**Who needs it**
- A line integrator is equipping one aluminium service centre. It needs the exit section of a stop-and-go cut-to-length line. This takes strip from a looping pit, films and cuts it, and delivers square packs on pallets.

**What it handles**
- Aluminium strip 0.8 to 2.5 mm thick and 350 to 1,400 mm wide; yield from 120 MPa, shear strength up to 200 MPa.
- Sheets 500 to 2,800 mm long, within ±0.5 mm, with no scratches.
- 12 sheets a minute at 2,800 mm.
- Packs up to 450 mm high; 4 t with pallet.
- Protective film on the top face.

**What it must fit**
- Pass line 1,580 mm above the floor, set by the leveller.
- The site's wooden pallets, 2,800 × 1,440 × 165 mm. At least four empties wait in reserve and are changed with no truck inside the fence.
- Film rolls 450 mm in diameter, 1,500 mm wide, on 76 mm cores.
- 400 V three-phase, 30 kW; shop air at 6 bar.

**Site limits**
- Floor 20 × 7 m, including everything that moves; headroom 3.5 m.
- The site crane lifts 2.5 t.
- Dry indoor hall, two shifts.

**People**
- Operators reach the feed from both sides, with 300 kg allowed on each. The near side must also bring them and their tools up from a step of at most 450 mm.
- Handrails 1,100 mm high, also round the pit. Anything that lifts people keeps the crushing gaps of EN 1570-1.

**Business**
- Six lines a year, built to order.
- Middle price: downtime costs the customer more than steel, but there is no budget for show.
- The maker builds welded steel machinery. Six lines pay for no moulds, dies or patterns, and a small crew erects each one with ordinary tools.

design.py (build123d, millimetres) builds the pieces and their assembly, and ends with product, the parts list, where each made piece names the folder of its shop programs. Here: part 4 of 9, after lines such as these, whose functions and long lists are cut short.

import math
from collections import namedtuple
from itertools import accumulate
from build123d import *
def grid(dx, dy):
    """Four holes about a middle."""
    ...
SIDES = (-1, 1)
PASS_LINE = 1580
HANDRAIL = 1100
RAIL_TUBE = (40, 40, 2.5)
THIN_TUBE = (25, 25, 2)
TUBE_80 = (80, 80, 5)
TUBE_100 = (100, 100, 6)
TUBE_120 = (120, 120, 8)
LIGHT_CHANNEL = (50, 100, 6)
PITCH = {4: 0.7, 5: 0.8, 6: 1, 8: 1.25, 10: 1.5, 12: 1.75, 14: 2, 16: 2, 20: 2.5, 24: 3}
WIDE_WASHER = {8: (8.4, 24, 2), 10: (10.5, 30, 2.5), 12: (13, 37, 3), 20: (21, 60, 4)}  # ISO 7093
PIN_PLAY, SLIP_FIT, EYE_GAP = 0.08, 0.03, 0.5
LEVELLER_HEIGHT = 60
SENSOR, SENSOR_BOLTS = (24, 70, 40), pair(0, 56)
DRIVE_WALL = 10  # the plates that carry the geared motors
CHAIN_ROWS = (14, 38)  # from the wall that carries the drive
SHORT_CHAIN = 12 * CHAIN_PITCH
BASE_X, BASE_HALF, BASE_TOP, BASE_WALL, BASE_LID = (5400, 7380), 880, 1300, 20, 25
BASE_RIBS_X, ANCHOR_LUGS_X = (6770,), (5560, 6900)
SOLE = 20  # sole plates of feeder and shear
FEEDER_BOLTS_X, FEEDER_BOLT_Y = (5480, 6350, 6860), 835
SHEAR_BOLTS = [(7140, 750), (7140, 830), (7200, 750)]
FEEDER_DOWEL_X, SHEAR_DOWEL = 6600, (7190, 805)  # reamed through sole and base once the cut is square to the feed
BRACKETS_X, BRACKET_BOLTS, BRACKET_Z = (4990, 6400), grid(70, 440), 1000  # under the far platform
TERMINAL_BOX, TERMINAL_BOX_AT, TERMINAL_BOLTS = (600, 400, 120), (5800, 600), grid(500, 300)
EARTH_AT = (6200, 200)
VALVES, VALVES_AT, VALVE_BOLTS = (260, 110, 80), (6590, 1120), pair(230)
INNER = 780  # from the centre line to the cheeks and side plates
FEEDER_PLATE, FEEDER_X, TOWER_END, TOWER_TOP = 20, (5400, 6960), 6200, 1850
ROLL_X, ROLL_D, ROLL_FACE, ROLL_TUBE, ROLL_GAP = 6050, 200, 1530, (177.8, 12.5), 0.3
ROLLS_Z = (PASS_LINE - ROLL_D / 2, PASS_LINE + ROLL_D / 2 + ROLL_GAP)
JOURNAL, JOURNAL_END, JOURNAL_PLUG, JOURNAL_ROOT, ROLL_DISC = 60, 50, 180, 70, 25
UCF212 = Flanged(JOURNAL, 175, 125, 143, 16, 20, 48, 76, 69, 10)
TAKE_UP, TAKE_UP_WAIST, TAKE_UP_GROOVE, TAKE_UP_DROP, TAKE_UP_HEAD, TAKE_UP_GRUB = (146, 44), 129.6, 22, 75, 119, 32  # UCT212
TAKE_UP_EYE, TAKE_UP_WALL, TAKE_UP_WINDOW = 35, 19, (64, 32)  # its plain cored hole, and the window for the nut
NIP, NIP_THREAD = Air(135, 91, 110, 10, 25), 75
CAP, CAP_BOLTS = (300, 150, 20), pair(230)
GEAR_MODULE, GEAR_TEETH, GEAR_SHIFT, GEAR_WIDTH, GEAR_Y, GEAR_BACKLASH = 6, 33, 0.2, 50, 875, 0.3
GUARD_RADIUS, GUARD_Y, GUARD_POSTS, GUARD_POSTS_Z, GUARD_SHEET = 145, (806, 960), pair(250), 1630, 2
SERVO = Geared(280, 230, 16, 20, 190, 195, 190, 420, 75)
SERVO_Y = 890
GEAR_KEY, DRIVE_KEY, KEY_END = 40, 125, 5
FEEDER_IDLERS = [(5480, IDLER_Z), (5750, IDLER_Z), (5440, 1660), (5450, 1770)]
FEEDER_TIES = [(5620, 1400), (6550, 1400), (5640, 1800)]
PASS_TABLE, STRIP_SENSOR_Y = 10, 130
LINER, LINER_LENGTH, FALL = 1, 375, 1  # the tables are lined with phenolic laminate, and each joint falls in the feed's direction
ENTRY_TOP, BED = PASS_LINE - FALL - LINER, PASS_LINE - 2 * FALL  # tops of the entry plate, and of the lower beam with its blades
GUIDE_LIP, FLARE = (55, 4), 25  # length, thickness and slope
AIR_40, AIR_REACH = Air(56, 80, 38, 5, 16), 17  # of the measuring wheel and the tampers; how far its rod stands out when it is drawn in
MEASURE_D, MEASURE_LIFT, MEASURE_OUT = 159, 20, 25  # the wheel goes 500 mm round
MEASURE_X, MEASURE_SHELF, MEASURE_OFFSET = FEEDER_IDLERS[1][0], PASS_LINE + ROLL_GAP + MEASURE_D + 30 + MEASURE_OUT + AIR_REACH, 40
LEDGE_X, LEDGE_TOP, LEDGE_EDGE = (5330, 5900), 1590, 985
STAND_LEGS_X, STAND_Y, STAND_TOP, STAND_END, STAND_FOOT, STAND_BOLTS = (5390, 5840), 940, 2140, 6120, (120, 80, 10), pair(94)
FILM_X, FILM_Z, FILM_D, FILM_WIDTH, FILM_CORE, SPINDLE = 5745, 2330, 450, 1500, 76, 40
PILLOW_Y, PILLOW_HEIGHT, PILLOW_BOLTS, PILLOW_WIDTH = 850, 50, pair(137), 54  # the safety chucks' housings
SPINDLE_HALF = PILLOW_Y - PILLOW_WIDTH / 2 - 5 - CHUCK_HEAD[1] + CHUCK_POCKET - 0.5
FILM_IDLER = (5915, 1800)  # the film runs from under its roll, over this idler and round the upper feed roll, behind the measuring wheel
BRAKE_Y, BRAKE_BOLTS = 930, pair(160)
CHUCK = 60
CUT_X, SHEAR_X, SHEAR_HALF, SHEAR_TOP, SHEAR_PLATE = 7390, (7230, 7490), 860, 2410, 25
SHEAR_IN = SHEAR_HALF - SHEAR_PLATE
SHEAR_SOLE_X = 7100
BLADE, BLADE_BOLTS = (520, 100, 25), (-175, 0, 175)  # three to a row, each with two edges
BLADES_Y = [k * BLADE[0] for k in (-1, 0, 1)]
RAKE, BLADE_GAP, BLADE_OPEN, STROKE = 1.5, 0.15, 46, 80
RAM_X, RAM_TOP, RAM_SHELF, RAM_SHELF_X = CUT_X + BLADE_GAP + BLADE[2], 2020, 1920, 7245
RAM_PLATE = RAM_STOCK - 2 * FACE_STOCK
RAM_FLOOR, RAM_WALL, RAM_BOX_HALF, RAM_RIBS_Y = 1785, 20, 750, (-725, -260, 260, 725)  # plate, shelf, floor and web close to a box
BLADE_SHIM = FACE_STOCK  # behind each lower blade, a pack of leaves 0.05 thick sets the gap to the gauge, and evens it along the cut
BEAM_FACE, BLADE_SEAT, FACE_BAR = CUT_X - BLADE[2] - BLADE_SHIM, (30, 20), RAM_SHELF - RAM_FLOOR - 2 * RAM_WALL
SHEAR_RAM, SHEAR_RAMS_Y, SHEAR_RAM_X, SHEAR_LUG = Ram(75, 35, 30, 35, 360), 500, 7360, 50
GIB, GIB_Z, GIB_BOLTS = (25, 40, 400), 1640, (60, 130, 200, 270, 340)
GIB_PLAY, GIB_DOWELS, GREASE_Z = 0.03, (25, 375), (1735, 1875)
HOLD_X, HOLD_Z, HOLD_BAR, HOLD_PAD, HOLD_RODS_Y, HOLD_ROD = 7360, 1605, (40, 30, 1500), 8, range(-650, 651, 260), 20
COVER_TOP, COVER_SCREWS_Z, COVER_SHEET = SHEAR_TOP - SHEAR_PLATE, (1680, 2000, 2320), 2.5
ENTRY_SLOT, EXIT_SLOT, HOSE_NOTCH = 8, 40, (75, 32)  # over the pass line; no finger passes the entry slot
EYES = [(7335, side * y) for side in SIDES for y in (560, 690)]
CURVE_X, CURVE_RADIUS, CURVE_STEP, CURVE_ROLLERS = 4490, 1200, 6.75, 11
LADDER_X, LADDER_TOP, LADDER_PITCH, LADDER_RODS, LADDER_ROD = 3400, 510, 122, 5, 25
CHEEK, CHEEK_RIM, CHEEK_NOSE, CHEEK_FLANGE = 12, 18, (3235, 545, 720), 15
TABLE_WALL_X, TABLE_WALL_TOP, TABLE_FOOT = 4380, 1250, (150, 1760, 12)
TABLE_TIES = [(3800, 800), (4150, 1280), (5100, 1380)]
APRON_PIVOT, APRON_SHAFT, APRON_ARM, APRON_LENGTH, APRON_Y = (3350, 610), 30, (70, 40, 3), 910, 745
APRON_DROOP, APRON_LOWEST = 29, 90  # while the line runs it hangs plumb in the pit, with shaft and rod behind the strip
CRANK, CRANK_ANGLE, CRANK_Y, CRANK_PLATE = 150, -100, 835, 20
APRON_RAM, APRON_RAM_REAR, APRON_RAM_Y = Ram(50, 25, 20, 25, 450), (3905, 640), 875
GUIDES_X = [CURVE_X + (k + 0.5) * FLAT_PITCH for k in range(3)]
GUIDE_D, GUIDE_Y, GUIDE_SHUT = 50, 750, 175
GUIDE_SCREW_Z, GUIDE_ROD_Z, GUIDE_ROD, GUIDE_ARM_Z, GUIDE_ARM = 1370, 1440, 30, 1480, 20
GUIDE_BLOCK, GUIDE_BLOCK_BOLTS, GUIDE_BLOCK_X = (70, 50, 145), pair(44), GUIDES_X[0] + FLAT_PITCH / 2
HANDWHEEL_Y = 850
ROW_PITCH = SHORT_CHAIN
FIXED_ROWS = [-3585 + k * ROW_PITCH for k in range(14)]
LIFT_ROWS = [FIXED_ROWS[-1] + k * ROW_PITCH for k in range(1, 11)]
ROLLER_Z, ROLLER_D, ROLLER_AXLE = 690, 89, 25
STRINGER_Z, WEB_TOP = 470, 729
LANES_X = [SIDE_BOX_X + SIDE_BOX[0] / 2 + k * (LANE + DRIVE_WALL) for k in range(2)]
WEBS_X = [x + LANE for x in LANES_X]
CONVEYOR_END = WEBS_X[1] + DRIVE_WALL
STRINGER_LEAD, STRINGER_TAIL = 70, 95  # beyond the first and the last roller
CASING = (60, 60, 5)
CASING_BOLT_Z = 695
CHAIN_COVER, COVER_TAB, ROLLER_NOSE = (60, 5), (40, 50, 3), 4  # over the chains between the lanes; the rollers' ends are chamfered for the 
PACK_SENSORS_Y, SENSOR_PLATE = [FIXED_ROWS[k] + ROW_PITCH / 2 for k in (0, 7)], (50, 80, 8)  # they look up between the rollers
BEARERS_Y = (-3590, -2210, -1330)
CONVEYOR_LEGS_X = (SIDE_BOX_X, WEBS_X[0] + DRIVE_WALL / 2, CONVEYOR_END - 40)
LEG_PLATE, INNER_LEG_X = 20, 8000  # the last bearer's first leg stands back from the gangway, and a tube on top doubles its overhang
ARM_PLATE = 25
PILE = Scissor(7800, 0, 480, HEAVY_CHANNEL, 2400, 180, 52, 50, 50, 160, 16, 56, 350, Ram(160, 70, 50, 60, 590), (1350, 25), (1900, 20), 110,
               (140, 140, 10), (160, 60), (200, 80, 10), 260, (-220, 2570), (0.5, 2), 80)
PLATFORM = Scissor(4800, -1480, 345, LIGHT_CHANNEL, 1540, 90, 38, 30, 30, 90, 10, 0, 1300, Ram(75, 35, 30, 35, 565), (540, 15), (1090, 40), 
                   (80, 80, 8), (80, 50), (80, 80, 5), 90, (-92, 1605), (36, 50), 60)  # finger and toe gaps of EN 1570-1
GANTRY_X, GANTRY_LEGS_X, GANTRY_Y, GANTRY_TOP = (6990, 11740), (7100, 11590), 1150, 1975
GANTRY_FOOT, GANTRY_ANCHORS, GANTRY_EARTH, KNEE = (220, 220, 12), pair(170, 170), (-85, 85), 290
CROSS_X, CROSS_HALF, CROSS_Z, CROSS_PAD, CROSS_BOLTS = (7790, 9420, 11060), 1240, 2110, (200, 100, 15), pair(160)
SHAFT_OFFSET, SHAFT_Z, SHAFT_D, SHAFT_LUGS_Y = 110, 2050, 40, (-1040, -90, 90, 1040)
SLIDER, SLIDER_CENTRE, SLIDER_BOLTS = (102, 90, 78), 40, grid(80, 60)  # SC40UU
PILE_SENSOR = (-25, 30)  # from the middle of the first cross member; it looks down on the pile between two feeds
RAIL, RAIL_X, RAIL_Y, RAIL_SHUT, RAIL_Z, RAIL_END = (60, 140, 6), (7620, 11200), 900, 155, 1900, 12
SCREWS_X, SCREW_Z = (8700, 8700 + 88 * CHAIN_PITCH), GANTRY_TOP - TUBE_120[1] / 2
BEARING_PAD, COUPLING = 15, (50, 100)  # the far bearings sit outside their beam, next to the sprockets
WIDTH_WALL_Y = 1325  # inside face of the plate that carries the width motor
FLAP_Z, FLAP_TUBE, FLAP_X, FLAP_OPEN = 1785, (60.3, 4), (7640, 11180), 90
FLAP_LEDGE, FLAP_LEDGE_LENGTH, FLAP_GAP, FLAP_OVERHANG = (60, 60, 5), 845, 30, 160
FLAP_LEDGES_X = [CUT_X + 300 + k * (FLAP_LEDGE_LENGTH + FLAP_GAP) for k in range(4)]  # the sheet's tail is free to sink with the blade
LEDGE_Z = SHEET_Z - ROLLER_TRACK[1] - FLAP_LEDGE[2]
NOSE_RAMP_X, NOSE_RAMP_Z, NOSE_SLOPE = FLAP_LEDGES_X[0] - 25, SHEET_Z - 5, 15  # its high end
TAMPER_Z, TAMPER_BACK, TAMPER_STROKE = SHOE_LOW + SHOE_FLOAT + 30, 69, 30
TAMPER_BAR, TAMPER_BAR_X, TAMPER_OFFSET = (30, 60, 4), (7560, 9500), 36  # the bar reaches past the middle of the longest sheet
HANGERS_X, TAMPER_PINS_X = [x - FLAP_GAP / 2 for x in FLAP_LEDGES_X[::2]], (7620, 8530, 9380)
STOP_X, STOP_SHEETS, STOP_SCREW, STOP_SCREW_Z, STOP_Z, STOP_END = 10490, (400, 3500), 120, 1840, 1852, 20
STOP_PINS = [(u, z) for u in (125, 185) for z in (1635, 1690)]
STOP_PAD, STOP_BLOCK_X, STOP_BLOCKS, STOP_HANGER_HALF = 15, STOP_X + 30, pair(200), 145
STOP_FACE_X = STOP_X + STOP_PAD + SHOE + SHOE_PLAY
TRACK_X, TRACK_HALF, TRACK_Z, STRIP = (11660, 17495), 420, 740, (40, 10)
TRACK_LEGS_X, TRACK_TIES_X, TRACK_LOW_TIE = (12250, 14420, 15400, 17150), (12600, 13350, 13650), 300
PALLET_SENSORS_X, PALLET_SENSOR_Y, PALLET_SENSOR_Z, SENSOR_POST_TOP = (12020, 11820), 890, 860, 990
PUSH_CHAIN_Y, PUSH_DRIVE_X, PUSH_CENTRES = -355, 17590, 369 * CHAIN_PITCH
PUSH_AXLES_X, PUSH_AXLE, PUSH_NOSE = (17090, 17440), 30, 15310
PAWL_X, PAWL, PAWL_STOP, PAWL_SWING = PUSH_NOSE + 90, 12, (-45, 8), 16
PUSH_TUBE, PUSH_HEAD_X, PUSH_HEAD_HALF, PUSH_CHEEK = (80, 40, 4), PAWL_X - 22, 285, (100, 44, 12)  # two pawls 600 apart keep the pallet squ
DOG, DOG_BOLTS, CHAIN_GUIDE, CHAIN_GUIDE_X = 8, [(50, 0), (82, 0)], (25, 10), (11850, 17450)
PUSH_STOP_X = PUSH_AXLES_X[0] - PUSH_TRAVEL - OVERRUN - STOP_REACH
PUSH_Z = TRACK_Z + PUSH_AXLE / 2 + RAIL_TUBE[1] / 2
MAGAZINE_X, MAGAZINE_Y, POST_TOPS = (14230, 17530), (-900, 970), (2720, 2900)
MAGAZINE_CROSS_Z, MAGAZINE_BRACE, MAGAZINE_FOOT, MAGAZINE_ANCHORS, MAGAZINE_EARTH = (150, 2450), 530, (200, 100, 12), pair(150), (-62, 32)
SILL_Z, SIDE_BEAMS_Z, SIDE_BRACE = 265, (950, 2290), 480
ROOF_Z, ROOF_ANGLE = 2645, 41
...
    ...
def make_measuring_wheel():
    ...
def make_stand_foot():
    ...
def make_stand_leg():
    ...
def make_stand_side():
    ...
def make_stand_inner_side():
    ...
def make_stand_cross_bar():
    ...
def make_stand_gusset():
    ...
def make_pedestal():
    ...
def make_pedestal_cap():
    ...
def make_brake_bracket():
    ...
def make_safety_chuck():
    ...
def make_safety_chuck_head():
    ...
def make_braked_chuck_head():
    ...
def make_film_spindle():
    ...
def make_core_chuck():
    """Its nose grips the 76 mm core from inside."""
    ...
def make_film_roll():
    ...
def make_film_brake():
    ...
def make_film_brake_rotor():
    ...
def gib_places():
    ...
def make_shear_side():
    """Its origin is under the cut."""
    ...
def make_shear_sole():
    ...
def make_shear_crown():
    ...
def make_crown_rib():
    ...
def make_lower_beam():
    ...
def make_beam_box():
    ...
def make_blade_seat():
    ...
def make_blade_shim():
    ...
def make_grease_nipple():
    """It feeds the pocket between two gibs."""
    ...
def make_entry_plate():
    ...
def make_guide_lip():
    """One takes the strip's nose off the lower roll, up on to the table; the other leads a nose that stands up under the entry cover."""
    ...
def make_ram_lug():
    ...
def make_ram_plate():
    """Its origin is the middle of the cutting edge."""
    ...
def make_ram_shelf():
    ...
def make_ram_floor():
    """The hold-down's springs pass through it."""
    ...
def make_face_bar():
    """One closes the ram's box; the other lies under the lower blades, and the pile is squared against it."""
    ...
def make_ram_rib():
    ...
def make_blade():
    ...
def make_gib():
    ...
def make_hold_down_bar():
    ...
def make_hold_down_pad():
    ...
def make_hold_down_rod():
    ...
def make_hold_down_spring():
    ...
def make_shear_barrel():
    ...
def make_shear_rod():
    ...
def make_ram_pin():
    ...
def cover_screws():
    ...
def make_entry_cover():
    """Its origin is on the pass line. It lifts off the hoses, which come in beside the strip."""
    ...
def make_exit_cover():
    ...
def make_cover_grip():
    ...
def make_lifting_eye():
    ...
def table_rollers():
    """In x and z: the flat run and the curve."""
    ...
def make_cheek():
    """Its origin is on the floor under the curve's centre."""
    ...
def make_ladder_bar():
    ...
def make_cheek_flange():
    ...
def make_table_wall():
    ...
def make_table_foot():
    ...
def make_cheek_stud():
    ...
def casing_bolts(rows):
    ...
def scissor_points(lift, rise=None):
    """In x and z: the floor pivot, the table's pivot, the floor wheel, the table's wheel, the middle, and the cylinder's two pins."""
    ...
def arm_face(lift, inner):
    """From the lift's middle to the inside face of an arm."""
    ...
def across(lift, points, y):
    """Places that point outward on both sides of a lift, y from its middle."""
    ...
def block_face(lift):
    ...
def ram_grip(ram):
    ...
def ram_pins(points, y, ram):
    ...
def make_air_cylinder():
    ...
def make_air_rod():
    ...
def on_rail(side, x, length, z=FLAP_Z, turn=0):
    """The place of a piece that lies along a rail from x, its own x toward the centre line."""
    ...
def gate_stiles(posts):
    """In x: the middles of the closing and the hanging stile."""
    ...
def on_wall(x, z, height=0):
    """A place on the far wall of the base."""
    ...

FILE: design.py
def beside(first, kind, step, end=None):
    """A second lead, tied along the first; its ends lie beside those of the first, or the last one is moved by end."""
    shifts = [Vector(step, step, step)] * len(first["through"])
    for k in (0, 1, -2, -1):
        way = Vector(first["through"][k][2])
        shifts[k] = Vector(end) if end and k < 0 else shifts[k] - way * shifts[k].dot(way)
    return {"d": kind[0], "finish": kind[1], "through": [[body, list(Vector(point) + shift), way] for (body, point, way), shift in zip(first["through"], shifts)]}


def into(socket, order, reach=80):
    """The last corners of a lead: along these axes to a point in front of the socket, then in."""
    front = tuple((socket * Pos(0, 0, reach)).position)
    return [[front[k] if name == axis else None for k, name in enumerate("xyz")] for axis in order] + [front, tuple(socket.position)]


def motor_socket(place, unit):
    return place * Pos(0, -unit.flange / 2 - 0.3 * unit.length, unit.thick + unit.depth / 2 + unit.motor / 2 + 30)


def oil_port(place, unit, front=False):
    return place * at(0, unit.tube / 2 + 12, unit.closed - 1.15 * unit.pin - 50 if front else 1.15 * unit.pin + 36, "+Y")


def air_port(place, unit, front, way="+X"):
    return place * at(0, 0, 12 if front else unit.height - 12, way) * Pos(0, 0, unit.side / 2)


def from_terminals(k, y, z):
    """Down from the terminal strip, through gland k, and out to a lane y."""
    return [(TERMINAL_GLANDS_X[k], GLAND_Y, TERMINALS_AT[1] - TERMINALS[1] / 2), (None, None, z), (None, y, None)]


def from_board(k, y, z):
    return [(BOARD_GLANDS_X[k], GLAND_Y, BOARD_AT[1] - BOARD[1] / 2 + 3), (None, None, z), (None, y, None)]


def over_board(u, k, y, z):
    """From a terminal of the board's upper row, u from its middle."""
    return [(BOARD_AT[0] + u, GLAND_Y, BOARD_AT[1] + BOARD[1] / 2 - 3), (None, None, BOARD_AT[1] + BOARD[1] / 2 + 25), (None, GLAND_Y + 50, None),
            (BOARD_GLANDS_X[k], None, BOARD_AT[1] - BOARD[1]), (None, GLAND_Y, None), (None, None, z), (None, y, None)]


def from_valves(k, z, port=0):
    return [(VALVES_AT[0] + 32 * (k - 2.5), BASE_HALF + 30 + 20 * port, VALVES_AT[1] + VALVES[1] / 2), (None, None, z)]


def to_cross_member(k):
    """Along the floor under the pile lift's edge, up behind the gantry's last far leg, and on to the last cross member."""
    return [(BASE_X[1] + 220 + 16 * k, None, None), (None, 940 + 16 * k, 8), (GANTRY_LEGS_X[1] - 160 - 16 * k, None, None), (None, GANTRY_Y + 130, None),
            (GANTRY_LEGS_X[1] - 16 * k, None, None), (None, GANTRY_Y + 75, 150), (None, None, GANTRY_TOP - 70 - 16 * k),
            (CROSS_X[2] + TUBE_100[0] / 2 + 40 - 15 * k, None, None), (None, None, CROSS_Z - 30)]


def from_pump(k, y, z):
    return [(OIL_PORTS_X[k], POWER_PACK_AT[1] - POWER_PACK[1] / 2, POWER_PACK[2] + 70), (None, y, None), (None, None, z)]


# ---- Words for the product
S235, S355, C45, CRMO, BEARING_STEEL = "mild steel S235", "structural steel S355", "steel C45", "alloy steel 42CrMo4", "bearing steel 100Cr6"
BLUE, YELLOW, GREEN, TRACK_GREEN = "#1d52d0 paint", "#a3a312 paint", "#17382c paint", "#3c6652 paint"
GREY, WARM_GREY, DARK = "#8b8d92 paint", "#9a988a paint", "#44454a paint"
BRIGHT, ZINC, BLACKENED = "bright steel", "zinc steel", "blackened steel"
X, Y, Z = (1, 0, 0), (0, 1, 0), (0, 0, 1)


def made(folder, material, finish):
    return {"folder": folder, "material": material, "finish": finish}


def bought(name, grams, material, finish, threads=(), **more):
    return {"bought": name, "grams": grams, "material": material, "finish": finish, **({"threads": threads} if threads else {}), **more}


def male(d, start, end, pitch=None):
    return {"male": True, "d": d, "pitch": pitch or PITCH[d], "from": start, "to": end}


def female(d, start, end, pitch=None):
    return {**male(d, start, end, pitch), "male": False}


def named(piece, *numbers):
    """Copies by number; a pair stands for a run from the first to the last."""
    runs = [n if isinstance(n, tuple) else (n, n) for n in numbers]
    return [f"{piece}-{k}" for first, last in runs for k in range(first, last + 1)]


def joined(how, first, *others):
    return [[first, other, how] for other in others]


def put(names, way=None, travel=None):
    return {"put": names, **({"from": way, "travel": travel} if way else {})}


def hinge(name, on, place, axis, moves=None, **more):
    return {"name": name, "type": "hinge", "on": on, "moves": moves or name, "at": tuple(place.position), "axis": axis, **more}


def slide(name, on, place, axis, low, high, moves=None, **more):
    return {**hinge(name, on, place, axis, moves), "type": "slide", "range": [low, high], **more}


def drive(joint, fixed, moving, rated, peak, speed, brake=True):
    return {"joint": joint, "by": [fixed, moving], "rated": rated, "peak": peak, "speed": speed, "brake": brake}

def ram_joints(name, axis_name, rear, front, y, lengths):
    """A cylinder that swings on the frame; its rod's travel is the driven axis."""
    drawn = math.dist(rear, front)
    way = ((front[0] - rear[0]) / drawn, 0, (front[1] - rear[1]) / drawn)
    return [hinge(f"{name} barrel", "frame", at(rear[0], y, rear[1]), Y),
            slide(axis_name, f"{name} barrel", at(front[0], y, front[1]), way, *(length - drawn for length in lengths), moves=f"{name} rod")]


def scissor_joints(lift, name, axis_name, table, lowest, highest):
    floor, top, _, _, middle, rear, front = scissor_points(lift)
    lengths = [math.dist(*scissor_points(lift, rise)[5:]) for rise in (lowest, highest)]
    return [*ram_joints(name, axis_name, rear, front, lift.y, lengths),
            hinge(f"{name} inner arms", "frame", at(floor[0], lift.y, floor[1]), Y),
            hinge(f"{name} outer arms", f"{name} inner arms", at(middle[0], lift.y, middle[1]), Y),
            hinge(table, f"{name} outer arms", at(top[0], lift.y, top[1]), Y)]


def scissor_loops(lift, name, table):
    _, _, floor_wheel, top_wheel, _, _, front = scissor_points(lift)
    wheel_y = lift.y + block_face(lift) + ARM_PLATE / 2
    return [{"between": [f"{name} rod", f"{name} inner arms"], "at": [front[0], lift.y, front[1]], "axis": Y},
            {"between": ["frame", f"{name} outer arms"], "type": "slot", "at": [floor_wheel[0], wheel_y, floor_wheel[1]], "axis": Y, "along": X},
            {"between": [table, f"{name} inner arms"], "type": "slot", "at": [top_wheel[0], wheel_y, top_wheel[1]], "axis": Y, "along": X}]


if __name__ == "__main__":
    anchor_lugs = [at(x, side * (BASE_HALF + 40), 0) for x in ANCHOR_LUGS_X for side in SIDES]
    feeder_idlers = [at(x, 0, z, "-Y") for x, z in FEEDER_IDLERS]
    half_tooth_turn = 180 / GEAR_TEETH
    lower_ends = [at(ROLL_X, side * (ROLL_FACE / 2 - JOURNAL_PLUG), ROLLS_Z[0], out(side)) for side in SIDES]
    upper_ends = [at(ROLL_X, side * (ROLL_FACE / 2 - JOURNAL_PLUG), ROLLS_Z[1], out(side), half_tooth_turn) for side in SIDES]
    gear_ends = [lower_ends[0], upper_ends[0]]
    to_gear, to_servo = GEAR_Y - ROLL_FACE / 2 + JOURNAL_PLUG, SERVO_Y - ROLL_FACE / 2 + JOURNAL_PLUG
    keyed_ends = over(gear_ends, [(0, 0)], to_gear + GEAR_WIDTH) + over(lower_ends[1:], [(0, 0)], to_servo + SERVO.thick + SERVO.depth)
    lower_bearings = [at(ROLL_X, side * (INNER + FEEDER_PLATE), ROLLS_Z[0], out(side)) for side in SIDES]
    take_ups = [at(ROLL_X, side * (INNER + FEEDER_PLATE / 2), ROLLS_Z[1], out(side)) for side in SIDES]
    take_up_eyes = [place * at(0, TAKE_UP_HEAD - drop, 0, way) for drop, way in ((TAKE_UP_WALL, "-Y"), (0, "+Y")) for place in take_ups]
    tower_caps = [at(ROLL_X, side * (INNER + FEEDER_PLATE / 2), TOWER_TOP) for side in SIDES]
    nips = over(tower_caps, [(0, 0)], CAP[2])
    servo = at(ROLL_X, SERVO_Y, ROLLS_Z[0], "+Y")
    guard_posts = over([at(ROLL_X, -INNER - FEEDER_PLATE, GUARD_POSTS_Z, "-Y")], GUARD_POSTS, 0)
    measure = at(MEASURE_X, 0, MEASURE_SHELF)
    measuring_wheel = at(MEASURE_X, MEASURE_OFFSET, PASS_LINE + ROLL_GAP + MEASURE_D / 2, "+Y")
    stand_feet = [at(x, side * STAND_Y, LEDGE_TOP) for x in STAND_LEGS_X for side in SIDES]
    pillows = [at(FILM_X, side * PILLOW_Y, FILM_Z, out(side)) for side in SIDES]
    film_idler = at(FILM_IDLER[0], 0, FILM_IDLER[1], "-Y")
    pedestal_caps = [at(FILM_X, side * PILLOW_Y, FILM_Z - PILLOW_HEIGHT - 12) for side in SIDES]
    chucks = [at(FILM_X, side * (FILM_WIDTH / 2 - CHUCK), FILM_Z, out(side)) for side in SIDES]
    film_brake = at(FILM_X, BRAKE_Y, FILM_Z, "+Y")
    ram_edge = at(RAM_X, 0, PASS_LINE + BLADE_OPEN, "+X")
    lower_blades = [at(CUT_X - BLADE[2], y, BED - BLADE[1] / 2, "+X") for y in BLADES_Y]
    upper_blades = [ram_edge * Rot(0, 0, RAKE) * Pos(y, BLADE[1] / 2, 0) * Rot(0, 180, 0) for y in BLADES_Y]
    shear_pins = [(SHEAR_RAM_X, SHEAR_TOP - SHEAR_PLATE - SHEAR_LUG), (SHEAR_RAM_X, RAM_SHELF + SHEAR_LUG)]
    shear_rams = [ram_places(*shear_pins, side * SHEAR_RAMS_Y) for side in SIDES]
    shear_barrels = [barrel * Rot(0, 0, 180) for barrel, _ in shear_rams]
    shear_ram_pins = [ram_pins([point], side * SHEAR_RAMS_Y, SHEAR_RAM)[0] for point in shear_pins for side in SIDES]
    shear_lugs_y = [side * SHEAR_RAMS_Y + y for side in SIDES for y in (-SHEAR_RAM.eye / 2 - 0.5, SHEAR_RAM.eye / 2 + 0.5 + ARM_PLATE)]
    gibs = [at(x, side * (SHEAR_IN - GIB[1] / 2), GIB_Z, "+Z", 180 * (side < 0)) for x, side in gib_places()]
    gib_screws = [place * at(0, GIB[1] / 2 + SHEAR_PLATE, z, "+Y") for place in gibs for z in GIB_BOLTS]
    hold_rods = [at(HOLD_X, y, HOLD_Z + HOLD_BAR[1]) for y in HOLD_RODS_Y]
    hold_heads = [at(HOLD_X, y, RAM_SHELF) for y in HOLD_RODS_Y]
    covers = [at(SHEAR_X[0], 0, PASS_LINE, "-X"), at(SHEAR_X[1], 0, PASS_LINE, "+X")]
    table_idlers = [at(x, 0, z, "-Y") for x, z in table_rollers()]
    table_foot = at(TABLE_WALL_X, 0, 0)
    apron = at(APRON_PIVOT[0], 0, APRON_PIVOT[1], "-Y", 180 + APRON_DROOP)
    apron_bearings = [at(APRON_PIVOT[0], side * (INNER + CHEEK), APRON_PIVOT[1], out(side)) for side in SIDES]
    crank = at(APRON_PIVOT[0], CRANK_Y + CRANK_PLATE, APRON_PIVOT[1], "-Y", CRANK_ANGLE)
    crank_tips = [polar(CRANK, CRANK_ANGLE + turn, *APRON_PIVOT) for turn in (0, APRON_LOWEST - APRON_DROOP, -APRON_DROOP)]
    apron_ram = ram_places(APRON_RAM_REAR, crank_tips[0], APRON_RAM_Y)
    apron_eyes = [at(x, APRON_RAM_Y + APRON_RAM.eye / 2 + EYE_GAP, z, "+Y") for x, z in (APRON_RAM_REAR, crank_tips[0])]
    guide_arms = [at(GUIDE_BLOCK_X, side * GUIDE_Y, GUIDE_ARM_Z) for side in SIDES]
    guide_rollers = [at(x, side * GUIDE_Y, GUIDE_ARM_Z + GUIDE_ARM) for side in SIDES for x in GUIDES_X]
    guide_nuts = [at(GUIDE_BLOCK_X, side * (GUIDE_Y - GUIDE_BLOCK[1] / 2), GUIDE_SCREW_Z, out(-side)) for side in SIDES]
    guide_bearings = [at(GUIDE_BLOCK_X, side * (INNER + CHEEK), GUIDE_SCREW_Z, out(side)) for side in SIDES]
    handwheel = at(GUIDE_BLOCK_X, -HANDWHEEL_Y, GUIDE_SCREW_Z, "-Y")
    pile_floor, pile_top, pile_floor_wheel, pile_top_wheel, pile_middle, pile_rear, pile_front = scissor_points(PILE)
    pile_ram = ram_places(pile_rear, pile_front, PILE.y)
    pile_middle_pins = [place * Rot(180, 0, 0) for place in across(PILE, [pile_middle], arm_face(PILE, False) + ARM_PLATE + 8)]
    pile_ram_pins = ram_pins([pile_rear, pile_front], PILE.y, PILE.ram)
    sections = (FIXED_ROWS, LIFT_ROWS)
    exit_rollers = [at(x, y, ROLLER_Z, "+X") for rows in sections for x in LANES_X for y in rows]
    roller_drives = [at(x + DRIVE_WALL, rows[-1], ROLLER_Z - ROW_PITCH, "+X") for rows in sections for x in WEBS_X]
    roller_chains = [[at(x - CHAIN_ROWS[1 - k % 2], y, ROLLER_Z, "+X", -90 * (y == rows[-1])) for x in WEBS_X for k, y in enumerate(rows)] for rows in sections]
    casings = [Plane((CONVEYOR_END + CASING[2], rows[0] - STRINGER_LEAD, WEB_TOP + CASING[2]), (0, 0, -1), (0, 1, 0)).location for rows in sections]
    cover_tabs = [at(WEBS_X[0] + DRIVE_WALL, rows[0] + u, CASING_BOLT_Z, "+X") for rows in sections for u in casing_bolts(rows)]
    chain_covers = [at(WEBS_X[0] + DRIVE_WALL + COVER_TAB[2] - CHAIN_COVER[0] / 2, rows[0] - STRINGER_LEAD, WEB_TOP + CHAIN_COVER[1] / 2, "+Y") for rows in sections]
    pack_sensors = [at(LANES_X[0] + SENSOR_PLATE[0] / 2, y, ROLLER_Z - 60) for y in PACK_SENSORS_Y]
    conveyor_legs = [[at(max(x, INNER_LEG_X) if y == BEARERS_Y[-1] else x, y, LEVELLER_HEIGHT) for x in xs for y in BEARERS_Y] for xs in (CONVEYOR_LEGS_X[::2], CONVEYOR_LEGS_X[1:2])]
    conveyor_feet = over(conveyor_legs[0] + conveyor_legs[1], [(0, 0)], -LEVELLER_HEIGHT)
    gantry_feet = [at(x, side * GANTRY_Y, 0) for x in GANTRY_LEGS_X for side in SIDES]
    cross_pads = [at(x, side * GANTRY_Y, GANTRY_TOP) for x in CROSS_X for side in SIDES]
    shaft_lugs = [at(x - SHAFT_OFFSET, y + 6, SHAFT_Z, "-Y") for x in CROSS_X for y in SHAFT_LUGS_Y]
    sliders = [at(x - SHAFT_OFFSET, side * RAIL_Y, SHAFT_Z - SLIDER_CENTRE) for side in SIDES for x in CROSS_X]
    width_pads = [at(x, side * GANTRY_Y + TUBE_120[0] / 2, SCREW_Z, "+Y") for x in SCREWS_X for side in SIDES]
    width_bearings = over(width_pads, [(0, 0)], BEARING_PAD)
    width_nuts = [[at(x, side * (RAIL_Y - RAIL[0] / 2), SCREW_Z, out(-side)) for x in SCREWS_X] for side in SIDES]
    width_motor = at(SCREWS_X[0], WIDTH_WALL_Y + DRIVE_WALL, SCREW_Z - SHORT_CHAIN, "+Y", -90)
    width_shaft = width_motor * Rot(0, 0, 90)
    width_sprockets = drive_sprockets([width_shaft] + [at(x, WIDTH_WALL_Y + DRIVE_WALL, SCREW_Z, "+Y", 180) for x in SCREWS_X])
    flap_bearings = [at(RAIL_X[0] - RAIL_END, side * RAIL_Y, FLAP_Z, "-X") for side in SIDES]
    flap_drives = [at(RAIL_X[1] + RAIL_END, side * RAIL_Y, FLAP_Z, "+X") for side in SIDES]
    ledges = [on_rail(side, x, FLAP_LEDGE_LENGTH, turn=-FLAP_OPEN) * Pos(0, LEDGE_Z - FLAP_Z) for side in SIDES for x in FLAP_LEDGES_X]
    nose_ramps = [on_rail(side, NOSE_RAMP_X, 0, turn=-FLAP_OPEN) * Pos(-FLAP_LEDGE[2], NOSE_RAMP_Z - FLAP_Z) * Rot(side * NOSE_SLOPE, 0, 0)
                  * at(TUBE_80[0] / 2, 0, side * TUBE_80[1] / 2, "-Y") for side in SIDES]
    tampers = [at(x + TAMPER_OFFSET, side * (RAIL_Y + TAMPER_BACK), TAMPER_Z, out(side), 180 * (side > 0)) for side in SIDES for x in HANGERS_X]
    tamper_face = RAIL_Y + TAMPER_BACK - AIR_REACH - TAMPER_BAR[0]
    tamper_pins = [at(x, side * tamper_face, TAMPER_Z, out(-side)) for side in SIDES for x in TAMPER_PINS_X]
    stop_y, rail_face = STOP_SCREW - RAIL_Y, RAIL[0] / 2 - RAIL_Y
    stop_blocks = [at(STOP_BLOCK_X + u, rail_face, STOP_Z, "+Y") for u, _ in STOP_BLOCKS]
    stop_pins = [at(STOP_FACE_X, u - RAIL_Y, z, "-X") for u, z in STOP_PINS]
    stop_nut = at(STOP_BLOCK_X + 20, stop_y, STOP_SCREW_Z, "+X")
    stop_bearing = at(RAIL_X[0] - RAIL_END, stop_y, STOP_SCREW_Z, "-X")
    stop_motor = at(RAIL_X[1] + RAIL_END, stop_y, STOP_SCREW_Z, "+X")
    track_under = TRACK_Z - LIGHT_CHANNEL[1] / 2
    track_legs = [at(x, side * (TRACK_HALF - 25), LEVELLER_HEIGHT) for x in TRACK_LEGS_X for side in SIDES]
    track_feet = over(track_legs, [(0, 0)], -LEVELLER_HEIGHT)
    push_motor = at(PUSH_DRIVE_X, PUSH_CHAIN_Y - CHAIN_ROWS[0] - DRIVE_WALL, TRACK_Z, "-Y")
    push_idler = at(PUSH_DRIVE_X - PUSH_CENTRES, LIGHT_CHANNEL[2] - TRACK_HALF, TRACK_Z, "+Y")
    wheel_face = TRACK_HALF - LIGHT_CHANNEL[2] - ARM_PLATE
    push_wheels = [at(x, side * wheel_face, TRACK_Z, out(side)) for x in PUSH_AXLES_X for side in SIDES]
    pawl_studs = [at(PAWL_X, side * (PUSH_HEAD_HALF + PUSH_CHEEK[2]), PUSH_Z - 5, out(side)) for side in SIDES]
    pawls = [upright(PAWL_X, PUSH_HEAD_HALF + PUSH_CHEEK[2] + 3 + EYE_GAP, PUSH_Z - 5, side, PAWL) for side in SIDES]
    pawl_ends = over(pawl_studs, [(0, 0)], 3 + PAWL + 2 * EYE_GAP)
    chain_anchor = at(PUSH_AXLES_X[0], PUSH_CHAIN_Y + DOG / 2, TRACK_Z, "-Y")
    magazine_feet = [at(x, y, 0) for y in MAGAZINE_Y for x in MAGAZINE_X] + [at(x - side * 25, MAST_Y, 0) for x, side in zip(MASTS_X, SIDES)]
    post_faces = [MAGAZINE_Y[0] + TUBE_80[0] / 2, MAGAZINE_Y[1] - TUBE_80[0] / 2]
    roof_pads = ([at(x - side * TUBE_80[0] / 2, MAGAZINE_Y[1], ROOF_Z, way) for x, side, way in zip(MAGAZINE_X, SIDES, ("+X", "-X"))]
                 + [at(x, post_faces[0], ROOF_Z, "+Y") for x in MAGAZINE_X])
    carriage_stubs = [at(x - side * CARRIAGE_PLATE, MAST_Y, z, way) for x, side, way in zip(CARRIAGE_X, SIDES, ("-X", "+X")) for z in CARRIAGE_WHEELS_Z]
    carriage_wheels = [at(x - side * (LIGHT_CHANNEL[2] + ARM_PLATE), MAST_Y, z, way) for x, side, way in zip(MASTS_X, SIDES, ("-X", "+X")) for z in CARRIAGE_WHEELS_Z]
    stack_pins = [(STACK_RAM_X, SILL_Z + TUBE_80[1] / 2 + STACK_LUG), (STACK_RAM_X, CARRIAGE_TIE_Z - TUBE_80[1] / 2 - STACK_LUG)]
    stack_ram = [at(x, MAGAZINE_Y[1], z) for x, z in stack_pins]
    stack_ram_pins = [at(x - ram_grip(PLATFORM.ram) / 2 - 8, MAGAZINE_Y[1], z, "+X") for x, z in stack_pins]
    stack_lugs_x = [STACK_RAM_X + u for u in (-PLATFORM.ram.eye / 2 - 0.5 - ARM_PLATE, PLATFORM.ram.eye / 2 + 0.5)]
    liners = [at(x, y, FORK_Z, way) for y, way in ((FORK_GUIDES_Y[0] - 15, "-Y"), (FORK_GUIDES_Y[1], "+Y")) for x in FORKS_X]
    track_stops = [at(PUSH_STOP_X, side * wheel_face, TRACK_Z, out(side)) for side in SIDES]
    mast_stops = [[at(x - side * (LIGHT_CHANNEL[2] + ARM_PLATE), MAST_Y, z, way, 90) for x, side, way in zip(MASTS_X, SIDES, ("-X", "+X"))] for z in MAST_STOPS_Z]
    fork_motor = at(CARRIAGE_X[1], PINION_Y, FORK_Z - PINION_DROP, "+X")
    deck_floor, deck_top, deck_floor_wheel, deck_top_wheel, deck_middle, deck_rear, deck_front = scissor_points(PLATFORM)
    deck_ram = ram_places(deck_rear, deck_front, PLATFORM.y)
    deck_middle_pins = [place * Rot(180, 0, 0) for place in across(PLATFORM, [deck_middle], arm_face(PLATFORM, False) + ARM_PLATE + 8)]
    deck_ram_pins = ram_pins([deck_rear, deck_front], PLATFORM.y, PLATFORM.ram)
    rail_y, back_y = PLATFORM.y - PLATFORM.half + 25, PLATFORM.y + PLATFORM.half - 25
    handrail_z, knee_z = DECK_TOP + HANDRAIL - RAIL_TUBE[1] / 2, DECK_TOP + KNEE_HEIGHT
    inside = (RAIL_TUBE[0] + THIN_TUBE[0]) / 2
    long_edges = [at(sum(DECK_X) / 2, PLATFORM.y + side * (PLATFORM.half + SKIRT), SKIRT_Z[0], way) for side, way in zip(SIDES, ("-X", "+X"))]
    end_edges = [at(x, PLATFORM.y, SKIRT_Z[0], out(-side)) for x, side in zip(DECK_X, SIDES)]
    edge_screws = [place * at(EDGE_FLANGE[0], EDGE_FLANGE[1] / 2, z, "+X") for places, spots in ((long_edges, LONG_EDGE_SCREWS), (end_edges, END_EDGE_SCREWS))
                   for place in places for z in spots]
    far_top, far_rail_y = FAR_Z + DECK_PLATE, FAR_Y[1] - 25
    near_buttons = [at(NEAR_POSTS_X[1], rail_y - RAIL_TUBE[1] / 2, z, "-Y") for z in (PENDANT_Z, STOP_BOX_Z)]
    far_buttons = [at(FAR_POSTS_X[1], far_rail_y - RAIL_TUBE[1] / 2, z - DECK_TOP + far_top, "-Y") for z in (PENDANT_Z, STOP_BOX_Z)]
    gates = [(NEAR_POSTS_X, rail_y, DECK_TOP, -1), (FAR_POSTS_X, far_rail_y, far_top, 1)]
    gate_rails = [[at(gate_stiles(posts)[0] - RAIL_TUBE[0] / 2, y, z + high, "+X") for high in (GATE_FOOT + RAIL_TUBE[1] / 2, HANDRAIL - RAIL_TUBE[1] / 2)] for posts, y, z, _ in gates]
    gate_bars = [at(gate_stiles(posts)[0] + RAIL_TUBE[0] / 2, y, z + KNEE_HEIGHT, "+X") for posts, y, z, _ in gates]
    gate_hinges = [at(posts[2] - (RAIL_TUBE[0] + GATE_GAPS[1]) / 2, y - side * HINGE_OFFSET, z + high) for posts, y, z, side in gates for high in GATE_HINGES]
    gate_stops = [at(gate_stiles(posts)[0], y + side * RAIL_TUBE[1] / 2, z + GATE_STOP_Z, out(side), 180 * (side > 0)) for posts, y, z, side in gates]
    gate_switch = gate_stops[0] * Pos(0, 0, GATE_STOP[2])
    line_buttons = [at(GUARD_X + TUBE_80[0] / 2, GUARD_POSTS_Y[1], LINE_BUTTON_Z, "+X"), at(GANTRY_LEGS_X[1] + TUBE_120[0] / 2, -GANTRY_Y, LINE_BUTTON_Z, "+X"),
                    at(CONVEYOR_END, FIXED_ROWS[0] + ROW_PITCH / 2, CONVEYOR_BUTTON_Z, "+X"), at(MAGAZINE_X[0] + TUBE_80[0] / 2, MAGAZINE_Y[0], LINE_BUTTON_Z, "+X")]
    button_sockets = [place * at(0, -41, 18, "-Y") for place in line_buttons]
    loop_scanner = at(LOOP_SCANNER_AT[0], PIT_Y - RAIL_TUBE[1] / 2 - SENSOR_PLATE[2], LOOP_SCANNER_AT[1], "-Y")
    bracket_flanges = [at(x, y, BRACKET_Z, "+Y") for x, y in zip(BRACKETS_X, (INNER + CHEEK, BASE_HALF))]
    guard_feet = [at(GUARD_X, y, 0) for y in GUARD_POSTS_Y]
    pit_ends = (-PIT_RETURN, (PIT_POSTS - 1) * PIT_PITCH + PIT_RETURN)
    pit_feet = [at(x, side * y, 0) for side in SIDES for x, y in [(k * PIT_PITCH, PIT_Y) for k in range(PIT_POSTS)] + [(x, PIT_RETURN_Y) for x in pit_ends]]
    pit_start = pit_ends[0] - RAIL_TUBE[0] / 2
    terminal_box = on_wall(*TERMINAL_BOX_AT)
    terminals, board = [on_wall(x, z, BOX_WALL + BOX_PLATE[2]) for x, z in (TERMINALS_AT, BOARD_AT)]
    sensors = [at(CROSS_X[0] + PILE_SENSOR[0], PILE_SENSOR[1], CROSS_Z - TUBE_100[1] / 2, "-Z"), at(FEEDER_TIES[2][0], STRIP_SENSOR_Y, FEEDER_TIES[2][1] - 40, "-Z"),
               *[at(x, side * PALLET_SENSOR_Y, PALLET_SENSOR_Z, out(-side)) for x, side in zip(PALLET_SENSORS_X, SIDES)], *pack_sensors]
    sensor_sockets = [place * at(SENSOR[0] / 2, 0, SENSOR[2] / 2, "+X") for place in sensors]
    earth_bolts = [on_wall(*EARTH_AT), gantry_feet[1] * Pos(*GANTRY_EARTH, GANTRY_FOOT[2]), magazine_feet[2] * Pos(*MAGAZINE_EARTH, MAGAZINE_FOOT[2])]

    assembly = Compound(children=[
        # Base
        at(BASE_X[0], 0, BASE_TOP - BASE_LID) * make_base_top(),  # Base top-1
        *copies(make_base_side(), [upright(BASE_X[0], BASE_HALF - BASE_WALL, 0, side, BASE_WALL) for side in SIDES]),  # Base side
        *copies(make_base_end(), [at(x, 0, 0, "+X") for x in (BASE_X[0], BASE_X[1] - BASE_WALL)]),  # Base end
        *copies(make_base_rib(), [at(x, side * (BASE_HALF + 20), 0) for x in BASE_RIBS_X for side in SIDES]),  # Base rib
        *copies(make_anchor_lug(), anchor_lugs),  # Anchor lug
        *copies(make_anchor(), anchor_lugs),  # Anchor
        # Roll feeder
        *copies(make_feeder_side(), [upright(ROLL_X, INNER, 0, side, FEEDER_PLATE) for side in SIDES]),  # Feeder side
        *copies(make_feeder_sole(), [at(FEEDER_X[0], INNER + 20, BASE_TOP), at(FEEDER_X[0], -INNER - 20, BASE_TOP + SOLE, "-Z")]),  # Feeder sole
        *copies(make_feeder_tie(), [at(x, INNER, z, "-Y") for x, z in FEEDER_TIES]),  # Feeder tie
        at(TOWER_END + 5, 0, PASS_LINE - LINER - PASS_TABLE) * make_pass_table(),  # Pass table-1
        at(TOWER_END + 5, 0, PASS_LINE - LINER) * make_table_liner(),  # Table liner-1
        at(TOWER_END + 5 + LINER_LENGTH, 0, PASS_LINE - LINER) * make_table_liner(),  # Table liner-2
        at(TOWER_END + 5, 0, PASS_LINE - GUIDE_LIP[1] * math.cos(math.radians(FLARE))) * Rot(0, -FLARE, 0) * make_guide_lip(),  # Guide lip-1
        *copies(make_ledge(), [at(LEDGE_X[0], INNER + FEEDER_PLATE, LEDGE_TOP - 15), at(LEDGE_X[0], -INNER - FEEDER_PLATE, LEDGE_TOP, "-Z")]),  # Ledge
        *copies(make_ledge_gusset(), [at(x - 6 * side, side * (INNER + FEEDER_PLATE), LEDGE_TOP - 15, "+X" if side > 0 else "-X") for x in (STAND_LEGS_X[0] + 20, STAND_LEGS_X[1]) for side in SIDES]),  # Ledge gusset
        measure * Pos(0, 0, -10) * make_measure_shelf(),  # Measure shelf-1
        measure * make_air_cylinder(),  # Air cylinder-1
        measure * Pos(0, 0, -MEASURE_OUT) * make_air_rod(),  # Air rod-1
        *copies(cap_screw(5, 90), over([measure], grid(AIR_40.bolts, AIR_40.bolts), AIR_40.height)),  # Cap screw M5x90
        measuring_wheel * make_length_encoder(),  # Length encoder-1
        measuring_wheel * make_measuring_wheel(),  # Measuring wheel-1
        at(MEASURE_X, 0, MEASURE_SHELF - AIR_REACH - MEASURE_OUT - 6, "-Z") * cap_screw(8, 20),  # Cap screw M8x20-1
        *copies(make_idler(), feeder_idlers),  # Idler
        *copies(make_idler_axle(), feeder_idlers),  # Idler axle
        *copies(cap_screw(8, 35), [at(x, side * (INNER + FEEDER_PLATE), z, out(side)) for side in SIDES for x, z in [*FEEDER_IDLERS, FILM_IDLER]]),  # Cap screw M8x35
        *copies(make_roll_tube(), [at(ROLL_X, ROLL_FACE / 2, z, "-Y") for z in ROLLS_Z]),  # Roll tube
        *copies(make_roll_disc(), over(lower_ends + upper_ends, [(0, 0)], JOURNAL_PLUG - ROLL_DISC - 5)),  # Roll disc
        *copies(make_roll_disc(), over(lower_ends + upper_ends, [(0, 0)], 10)),  # Roll disc
        *copies(make_gear_journal(), gear_ends),  # Gear journal
        lower_ends[1] * make_drive_journal(),  # Drive journal-1
        upper_ends[1] * make_plain_journal(),  # Plain journal-1
        *copies(make_roll_cover(), [at(ROLL_X, ROLL_FACE / 2 - 15, z, "-Y") for z in ROLLS_Z]),  # Roll cover
        *copies(make_take_up_housing(), take_ups),  # Take up housing
        *copies(make_take_up_ring(), take_ups),  # Take up ring
        *copies(set_screw(10, 10), [place * at(0, JOURNAL / 2 + 10, TAKE_UP_GRUB, "+Y") for place in take_ups]),  # Set screw M10x10
        *copies(make_bearing_60_housing(), lower_bearings),  # Bearing 60 housing
        *copies(make_bearing_60_ring(), lower_bearings),  # Bearing 60 ring

        *copies(hex_bolt(16, 40), over(lower_bearings, grid(UCF212.bolts, UCF212.bolts), UCF212.flange)),  # Bolt M16x40
        *copies(set_screw(10, 10), grub_screws(lower_bearings, UCF212)),  # Set screw M10x10
        *copies(make_tower_cap(), tower_caps),  # Tower cap
        *copies(hex_bolt(10, 40), over(tower_caps, CAP_BOLTS, CAP[2])),  # Bolt M10x40
        *copies(make_nip_cylinder(), nips),  # Nip cylinder
        *copies(make_nip_rod(), nips),  # Nip rod
        *copies(washer(20), take_up_eyes),  # Washer M20
        *copies(make_nip_nut(), over(take_up_eyes, [(0, 0)], WIDE_WASHER[20][2])),  # Nut M20
        *copies(cap_screw(10, 110), over(nips, grid(NIP.bolts, NIP.bolts), NIP.height)),  # Cap screw M10x110
        *copies(make_roll_key(), over(keyed_ends[:2], [(0, 0)], -0.5 - KEY_END - GEAR_KEY / 2)),  # Roll key
        keyed_ends[2] * Pos(0, 0, -0.5 - KEY_END - DRIVE_KEY / 2) * make_drive_key(),  # Drive key-1
        *copies(make_roll_gear(), over(gear_ends, [(0, 0)], to_gear)),  # Roll gear
        *copies(make_servo_spacer(), over([servo], grid(SERVO.bolts, SERVO.bolts), INNER + FEEDER_PLATE - SERVO_Y)),  # Servo spacer
        servo * make_feed_servo(),  # Feed servo-1
        servo * make_feed_servo_sleeve(),  # Feed servo sleeve-1
        *copies(hex_bolt(16, 130), over([servo], grid(SERVO.bolts, SERVO.bolts), SERVO.thick)),  # Bolt M16x130
        *copies(make_journal_cap(), keyed_ends),  # Journal cap
        *copies(hex_bolt(16, 30), over(keyed_ends, [(0, 0)], 6)),  # Bolt M16x30
        *copies(make_guard_stud(), guard_posts),  # Guard stud
        *copies(make_guard_post(), guard_posts),  # Guard post
        at(ROLL_X, -GUARD_Y[1], ROLLS_Z[1], "-Y") * make_guard_face(),  # Guard face-1
        at(ROLL_X, -GUARD_Y[0], ROLLS_Z[1], "-Y") * make_guard_rim(),  # Guard rim-1
        *copies(hex_bolt(8, 16), over(guard_posts, [(0, 0)], GUARD_Y[1] - INNER - FEEDER_PLATE + 2)),  # Bolt M8x16
        *copies(hex_bolt(16, 40), [at(x, side * FEEDER_BOLT_Y, BASE_TOP + SOLE) for x in FEEDER_BOLTS_X for side in SIDES]),  # Bolt M16x40
        # Film applicator
        *copies(make_stand_side(), [at(STAND_LEGS_X[0] - 30, side * STAND_Y, STAND_TOP - 30, "+X") for side in SIDES]),  # Stand side
        *copies(make_stand_cross_bar(), [at(x, STAND_Y - 30, z, "-Y") for x, z in ((STAND_LEGS_X[0], STAND_TOP - 30), (STAND_END - 30, STAND_TOP - 30), (STAND_LEGS_X[0], STAND_TOP - 200))]),  # Stand cross bar
        *copies(make_stand_inner_side(), [at(STAND_LEGS_X[0] + 30, side * PILLOW_Y, STAND_TOP - 30, "+X") for side in SIDES]),  # Stand inner side
        *copies(make_stand_leg(), over(stand_feet, [(0, 0)], STAND_FOOT[2])),  # Stand leg
        *copies(make_stand_foot(), stand_feet),  # Stand foot
        *copies(make_stand_gusset(), [upright(STAND_LEGS_X[1] + 30, STAND_Y - 4, STAND_TOP - 60, side, 8) for side in SIDES]),  # Stand gusset
        *copies(make_pedestal(), [at(FILM_X, side * PILLOW_Y, STAND_TOP) for side in SIDES]),  # Pedestal
        *copies(make_pedestal_cap(), pedestal_caps),  # Pedestal cap
        film_brake * Pos(0, 0, -10) * make_brake_bracket(),  # Brake bracket-1
        *copies(hex_bolt(10, 25), over(stand_feet, STAND_BOLTS, STAND_FOOT[2])),  # Bolt M10x25
        at(FILM_X, -SPINDLE_HALF, FILM_Z, "+Y") * make_film_spindle(),  # Film spindle-1
        at(FILM_X, -FILM_WIDTH / 2, FILM_Z, "+Y") * make_film_roll(),  # Film roll-1
        *copies(make_core_chuck(), chucks),  # Core chuck
        *copies(set_screw(10, 10), [place * at(0, SPINDLE / 2 + 10, CHUCK + 15, "+Y") for place in chucks]),  # Set screw M10x10
        pillows[0] * make_safety_chuck(),  # Safety chuck-1
        pillows[0] * make_safety_chuck_head(),  # Safety chuck head-1
        pillows[1] * make_safety_chuck(),  # Safety chuck-2
        pillows[1] * make_braked_chuck_head(),  # Braked chuck head-1
        *copies(cap_screw(12, 35), over(pedestal_caps, PILLOW_BOLTS, 30)),  # Cap screw M12x35
        film_brake * make_film_brake(),  # Film brake-1
        film_brake * make_film_brake_rotor(),  # Film brake rotor-1
        *copies(cap_screw(8, 20), over([film_brake], BRAKE_BOLTS, 10)),  # Cap screw M8x20
        # Guillotine
        *copies(make_shear_side(), [upright(CUT_X, SHEAR_IN, 0, side, SHEAR_PLATE) for side in SIDES]),  # Shear side
        at(CUT_X - BLADE[2] - SHEAR_PLATE, 0, BED, "+X") * make_lower_beam(),  # Lower beam-1
        at(CUT_X - BLADE[2] - SHEAR_PLATE - 50, SHEAR_IN, ENTRY_TOP - PASS_TABLE - 100, "-Y", 90) * make_beam_box(),  # Beam box-1
        at(BEAM_FACE + BLADE_SEAT[1] / 2, 1.5 * BLADE[0], BED - BLADE[1] - BLADE_SEAT[0] / 2, "-Y", 90) * make_blade_seat(),  # Blade seat-1
        at(BEAM_FACE + RAM_WALL / 2, RAM_BOX_HALF, BED - BLADE[1] - BLADE_SEAT[0] - FACE_BAR / 2, "-Y") * make_face_bar(),  # Face bar-1
        at(CUT_X, 0, ENTRY_TOP - PASS_TABLE) * make_entry_plate(),  # Entry plate-1
        at(FEEDER_X[1] + 5, 0, ENTRY_TOP) * make_table_liner(),  # Table liner-3
        *copies(make_shear_sole(), [at(SHEAR_SOLE_X, 0, BASE_TOP), at(SHEAR_SOLE_X, 0, BASE_TOP + SOLE, "-Z")]),  # Shear sole
        at(SHEAR_X[0], 0, SHEAR_TOP - SHEAR_PLATE) * make_shear_crown(),  # Shear crown-1
        at(RAM_X + 5, 0, SHEAR_TOP - SHEAR_PLATE, "+X") * make_crown_rib(),  # Crown rib-1
        *copies(make_ram_lug(), [at(SHEAR_RAM_X, y, SHEAR_TOP - SHEAR_PLATE, "-Y", -90) for y in shear_lugs_y]),  # Ram lug
        *copies(make_blade_shim(), over(lower_blades, [(0, 0)], -BLADE_SHIM)),  # Blade shim
        *copies(make_blade(), lower_blades),  # Blade
        *copies(cap_screw(12, 35), over(lower_blades, [(u, 0) for u in BLADE_BOLTS], BLADE[2] - 13)),  # Cap screw M12x35
        *copies(make_gib(), gibs[:2]),  # Gib
        *copies(cap_screw(12, 45), gib_screws[:10]),  # Cap screw M12x45
        ram_edge * make_ram_plate(),  # Ram plate-1
        at(HOLD_X, 0, RAM_SHELF - RAM_WALL) * make_ram_shelf(),  # Ram shelf-1
        at(HOLD_X, 0, RAM_FLOOR) * make_ram_floor(),  # Ram floor-1
        at(RAM_SHELF_X + RAM_WALL / 2, RAM_BOX_HALF, (RAM_FLOOR + RAM_SHELF) / 2, "-Y") * make_face_bar(),  # Face bar-2
        *copies(make_ram_rib(), [at(RAM_X, y - 7.5, RAM_SHELF - RAM_WALL, "+Y") for y in RAM_RIBS_Y]),  # Ram rib
        *copies(make_ram_lug(), [at(SHEAR_RAM_X, y, RAM_SHELF, "-Y", 90) for y in shear_lugs_y]),  # Ram lug
        ram_edge * Rot(0, 0, RAKE) * at(-1.5 * BLADE[0], BLADE[1] + 15, 2.5 - BLADE[2] / 2, "+X") * make_blade_seat(),  # Blade seat-2
        *copies(make_blade(), upper_blades),  # Blade
        *copies(cap_screw(12, 35), over(upper_blades, [(u, 0) for u in BLADE_BOLTS], BLADE[2] - 13)),  # Cap screw M12x35
        at(HOLD_X, HOLD_BAR[2] / 2, HOLD_Z + HOLD_BAR[1] / 2, "-Y") * make_hold_down_bar(),  # Hold down bar-1
        *copies(make_hold_down_rod(), hold_rods),  # Hold down rod
        at(HOLD_X, HOLD_BAR[2] / 2, HOLD_Z - HOLD_PAD / 2, "-Y") * make_hold_down_pad(),  # Hold down pad-1
        *copies(make_hold_down_spring(), hold_rods),  # Hold down spring
        *copies(washer(12), hold_heads),  # Washer M12
        *copies(hex_bolt(12, 25), over(hold_heads, [(0, 0)], WIDE_WASHER[12][2])),  # Bolt M12x25
        *copies(make_gib(), gibs[2:]),  # Gib
        *copies(cap_screw(12, 45), gib_screws[10:]),  # Cap screw M12x45
        *copies(make_dowel(), [place * at(0, GIB[1] / 2 + SHEAR_PLATE, z, "-Y") for place in gibs for z in GIB_DOWELS]),  # Dowel
        *copies(make_grease_nipple(), [at(RAM_X + RAM_PLATE / 2, side * SHEAR_HALF, z, out(side)) for side in SIDES for z in GREASE_Z]),  # Grease nipple
        *copies(make_shear_barrel(), shear_barrels),  # Shear barrel
        *copies(make_shear_rod(), [rod for _, rod in shear_rams]),  # Shear rod
        *copies(make_ram_pin(), shear_ram_pins),  # Ram pin
        *copies(washer(12), pin_ends(shear_ram_pins, ram_grip(SHEAR_RAM))),  # Washer M12
        *copies(hex_bolt(12, 25), pin_ends(shear_ram_pins, ram_grip(SHEAR_RAM), 12)),  # Bolt M12x25
        covers[1] * make_exit_cover(),  # Exit cover-1
        covers[0] * make_entry_cover(),  # Entry cover-1
        at(SHEAR_X[0] - COVER_SHEET - THIN_TUBE[0] / 2, 450, COVER_TOP - 25, "-Y") * make_cover_grip(),  # Cover grip-1
        at(SHEAR_X[0] - COVER_SHEET, 0, PASS_LINE + ENTRY_SLOT + 3) * Rot(0, FLARE, 0) * Pos(0, 0, -GUIDE_LIP[1]) * make_guide_lip(),  # Guide lip-2
        *copies(cap_screw(6, 12), over(covers, cover_screws(), COVER_SHEET)),  # Cap screw M6x12
        *copies(make_lifting_eye(), [at(x, y, SHEAR_TOP, "+Z", 90 * (abs(y) < 600)) for x, y in EYES]),  # Lifting eye
        *copies(hex_bolt(16, 40), [at(x, side * y, BASE_TOP + SOLE) for x, y in SHEAR_BOLTS for side in SIDES]),  # Bolt M16x40
        *copies(make_dowel(), [at(x, side * y, BASE_TOP + SOLE, "-Z") for x, y in ((FEEDER_DOWEL_X, FEEDER_BOLT_Y), SHEAR_DOWEL) for side in SIDES]),  # Dowel
        # Roller table, strip guides and apron
        at(TABLE_WALL_X, 0, TABLE_FOOT[2], "+X") * make_table_wall(),  # Table wall-1
        table_foot * make_table_foot(),  # Table foot-1
        *copies(make_cheek(), [upright(CURVE_X, INNER, 0, side, CHEEK) for side in SIDES]),  # Cheek
        *copies(make_feeder_tie(), [at(x, INNER, z, "-Y") for x, z in TABLE_TIES]),  # Feeder tie
        *copies(make_cheek_flange(), [at(BASE_X[0] - CHEEK_FLANGE, 0, 0, "+X"), at(BASE_X[0], 0, 0, "-X")]),  # Cheek flange
        *copies(make_ladder_bar(), [upright(LADDER_X, INNER, 0, side, CHEEK) for side in SIDES]),  # Ladder bar
        at(APRON_RAM_REAR[0], INNER + CHEEK, APRON_RAM_REAR[1], "+Y") * make_cheek_stud(),  # Cheek stud-1
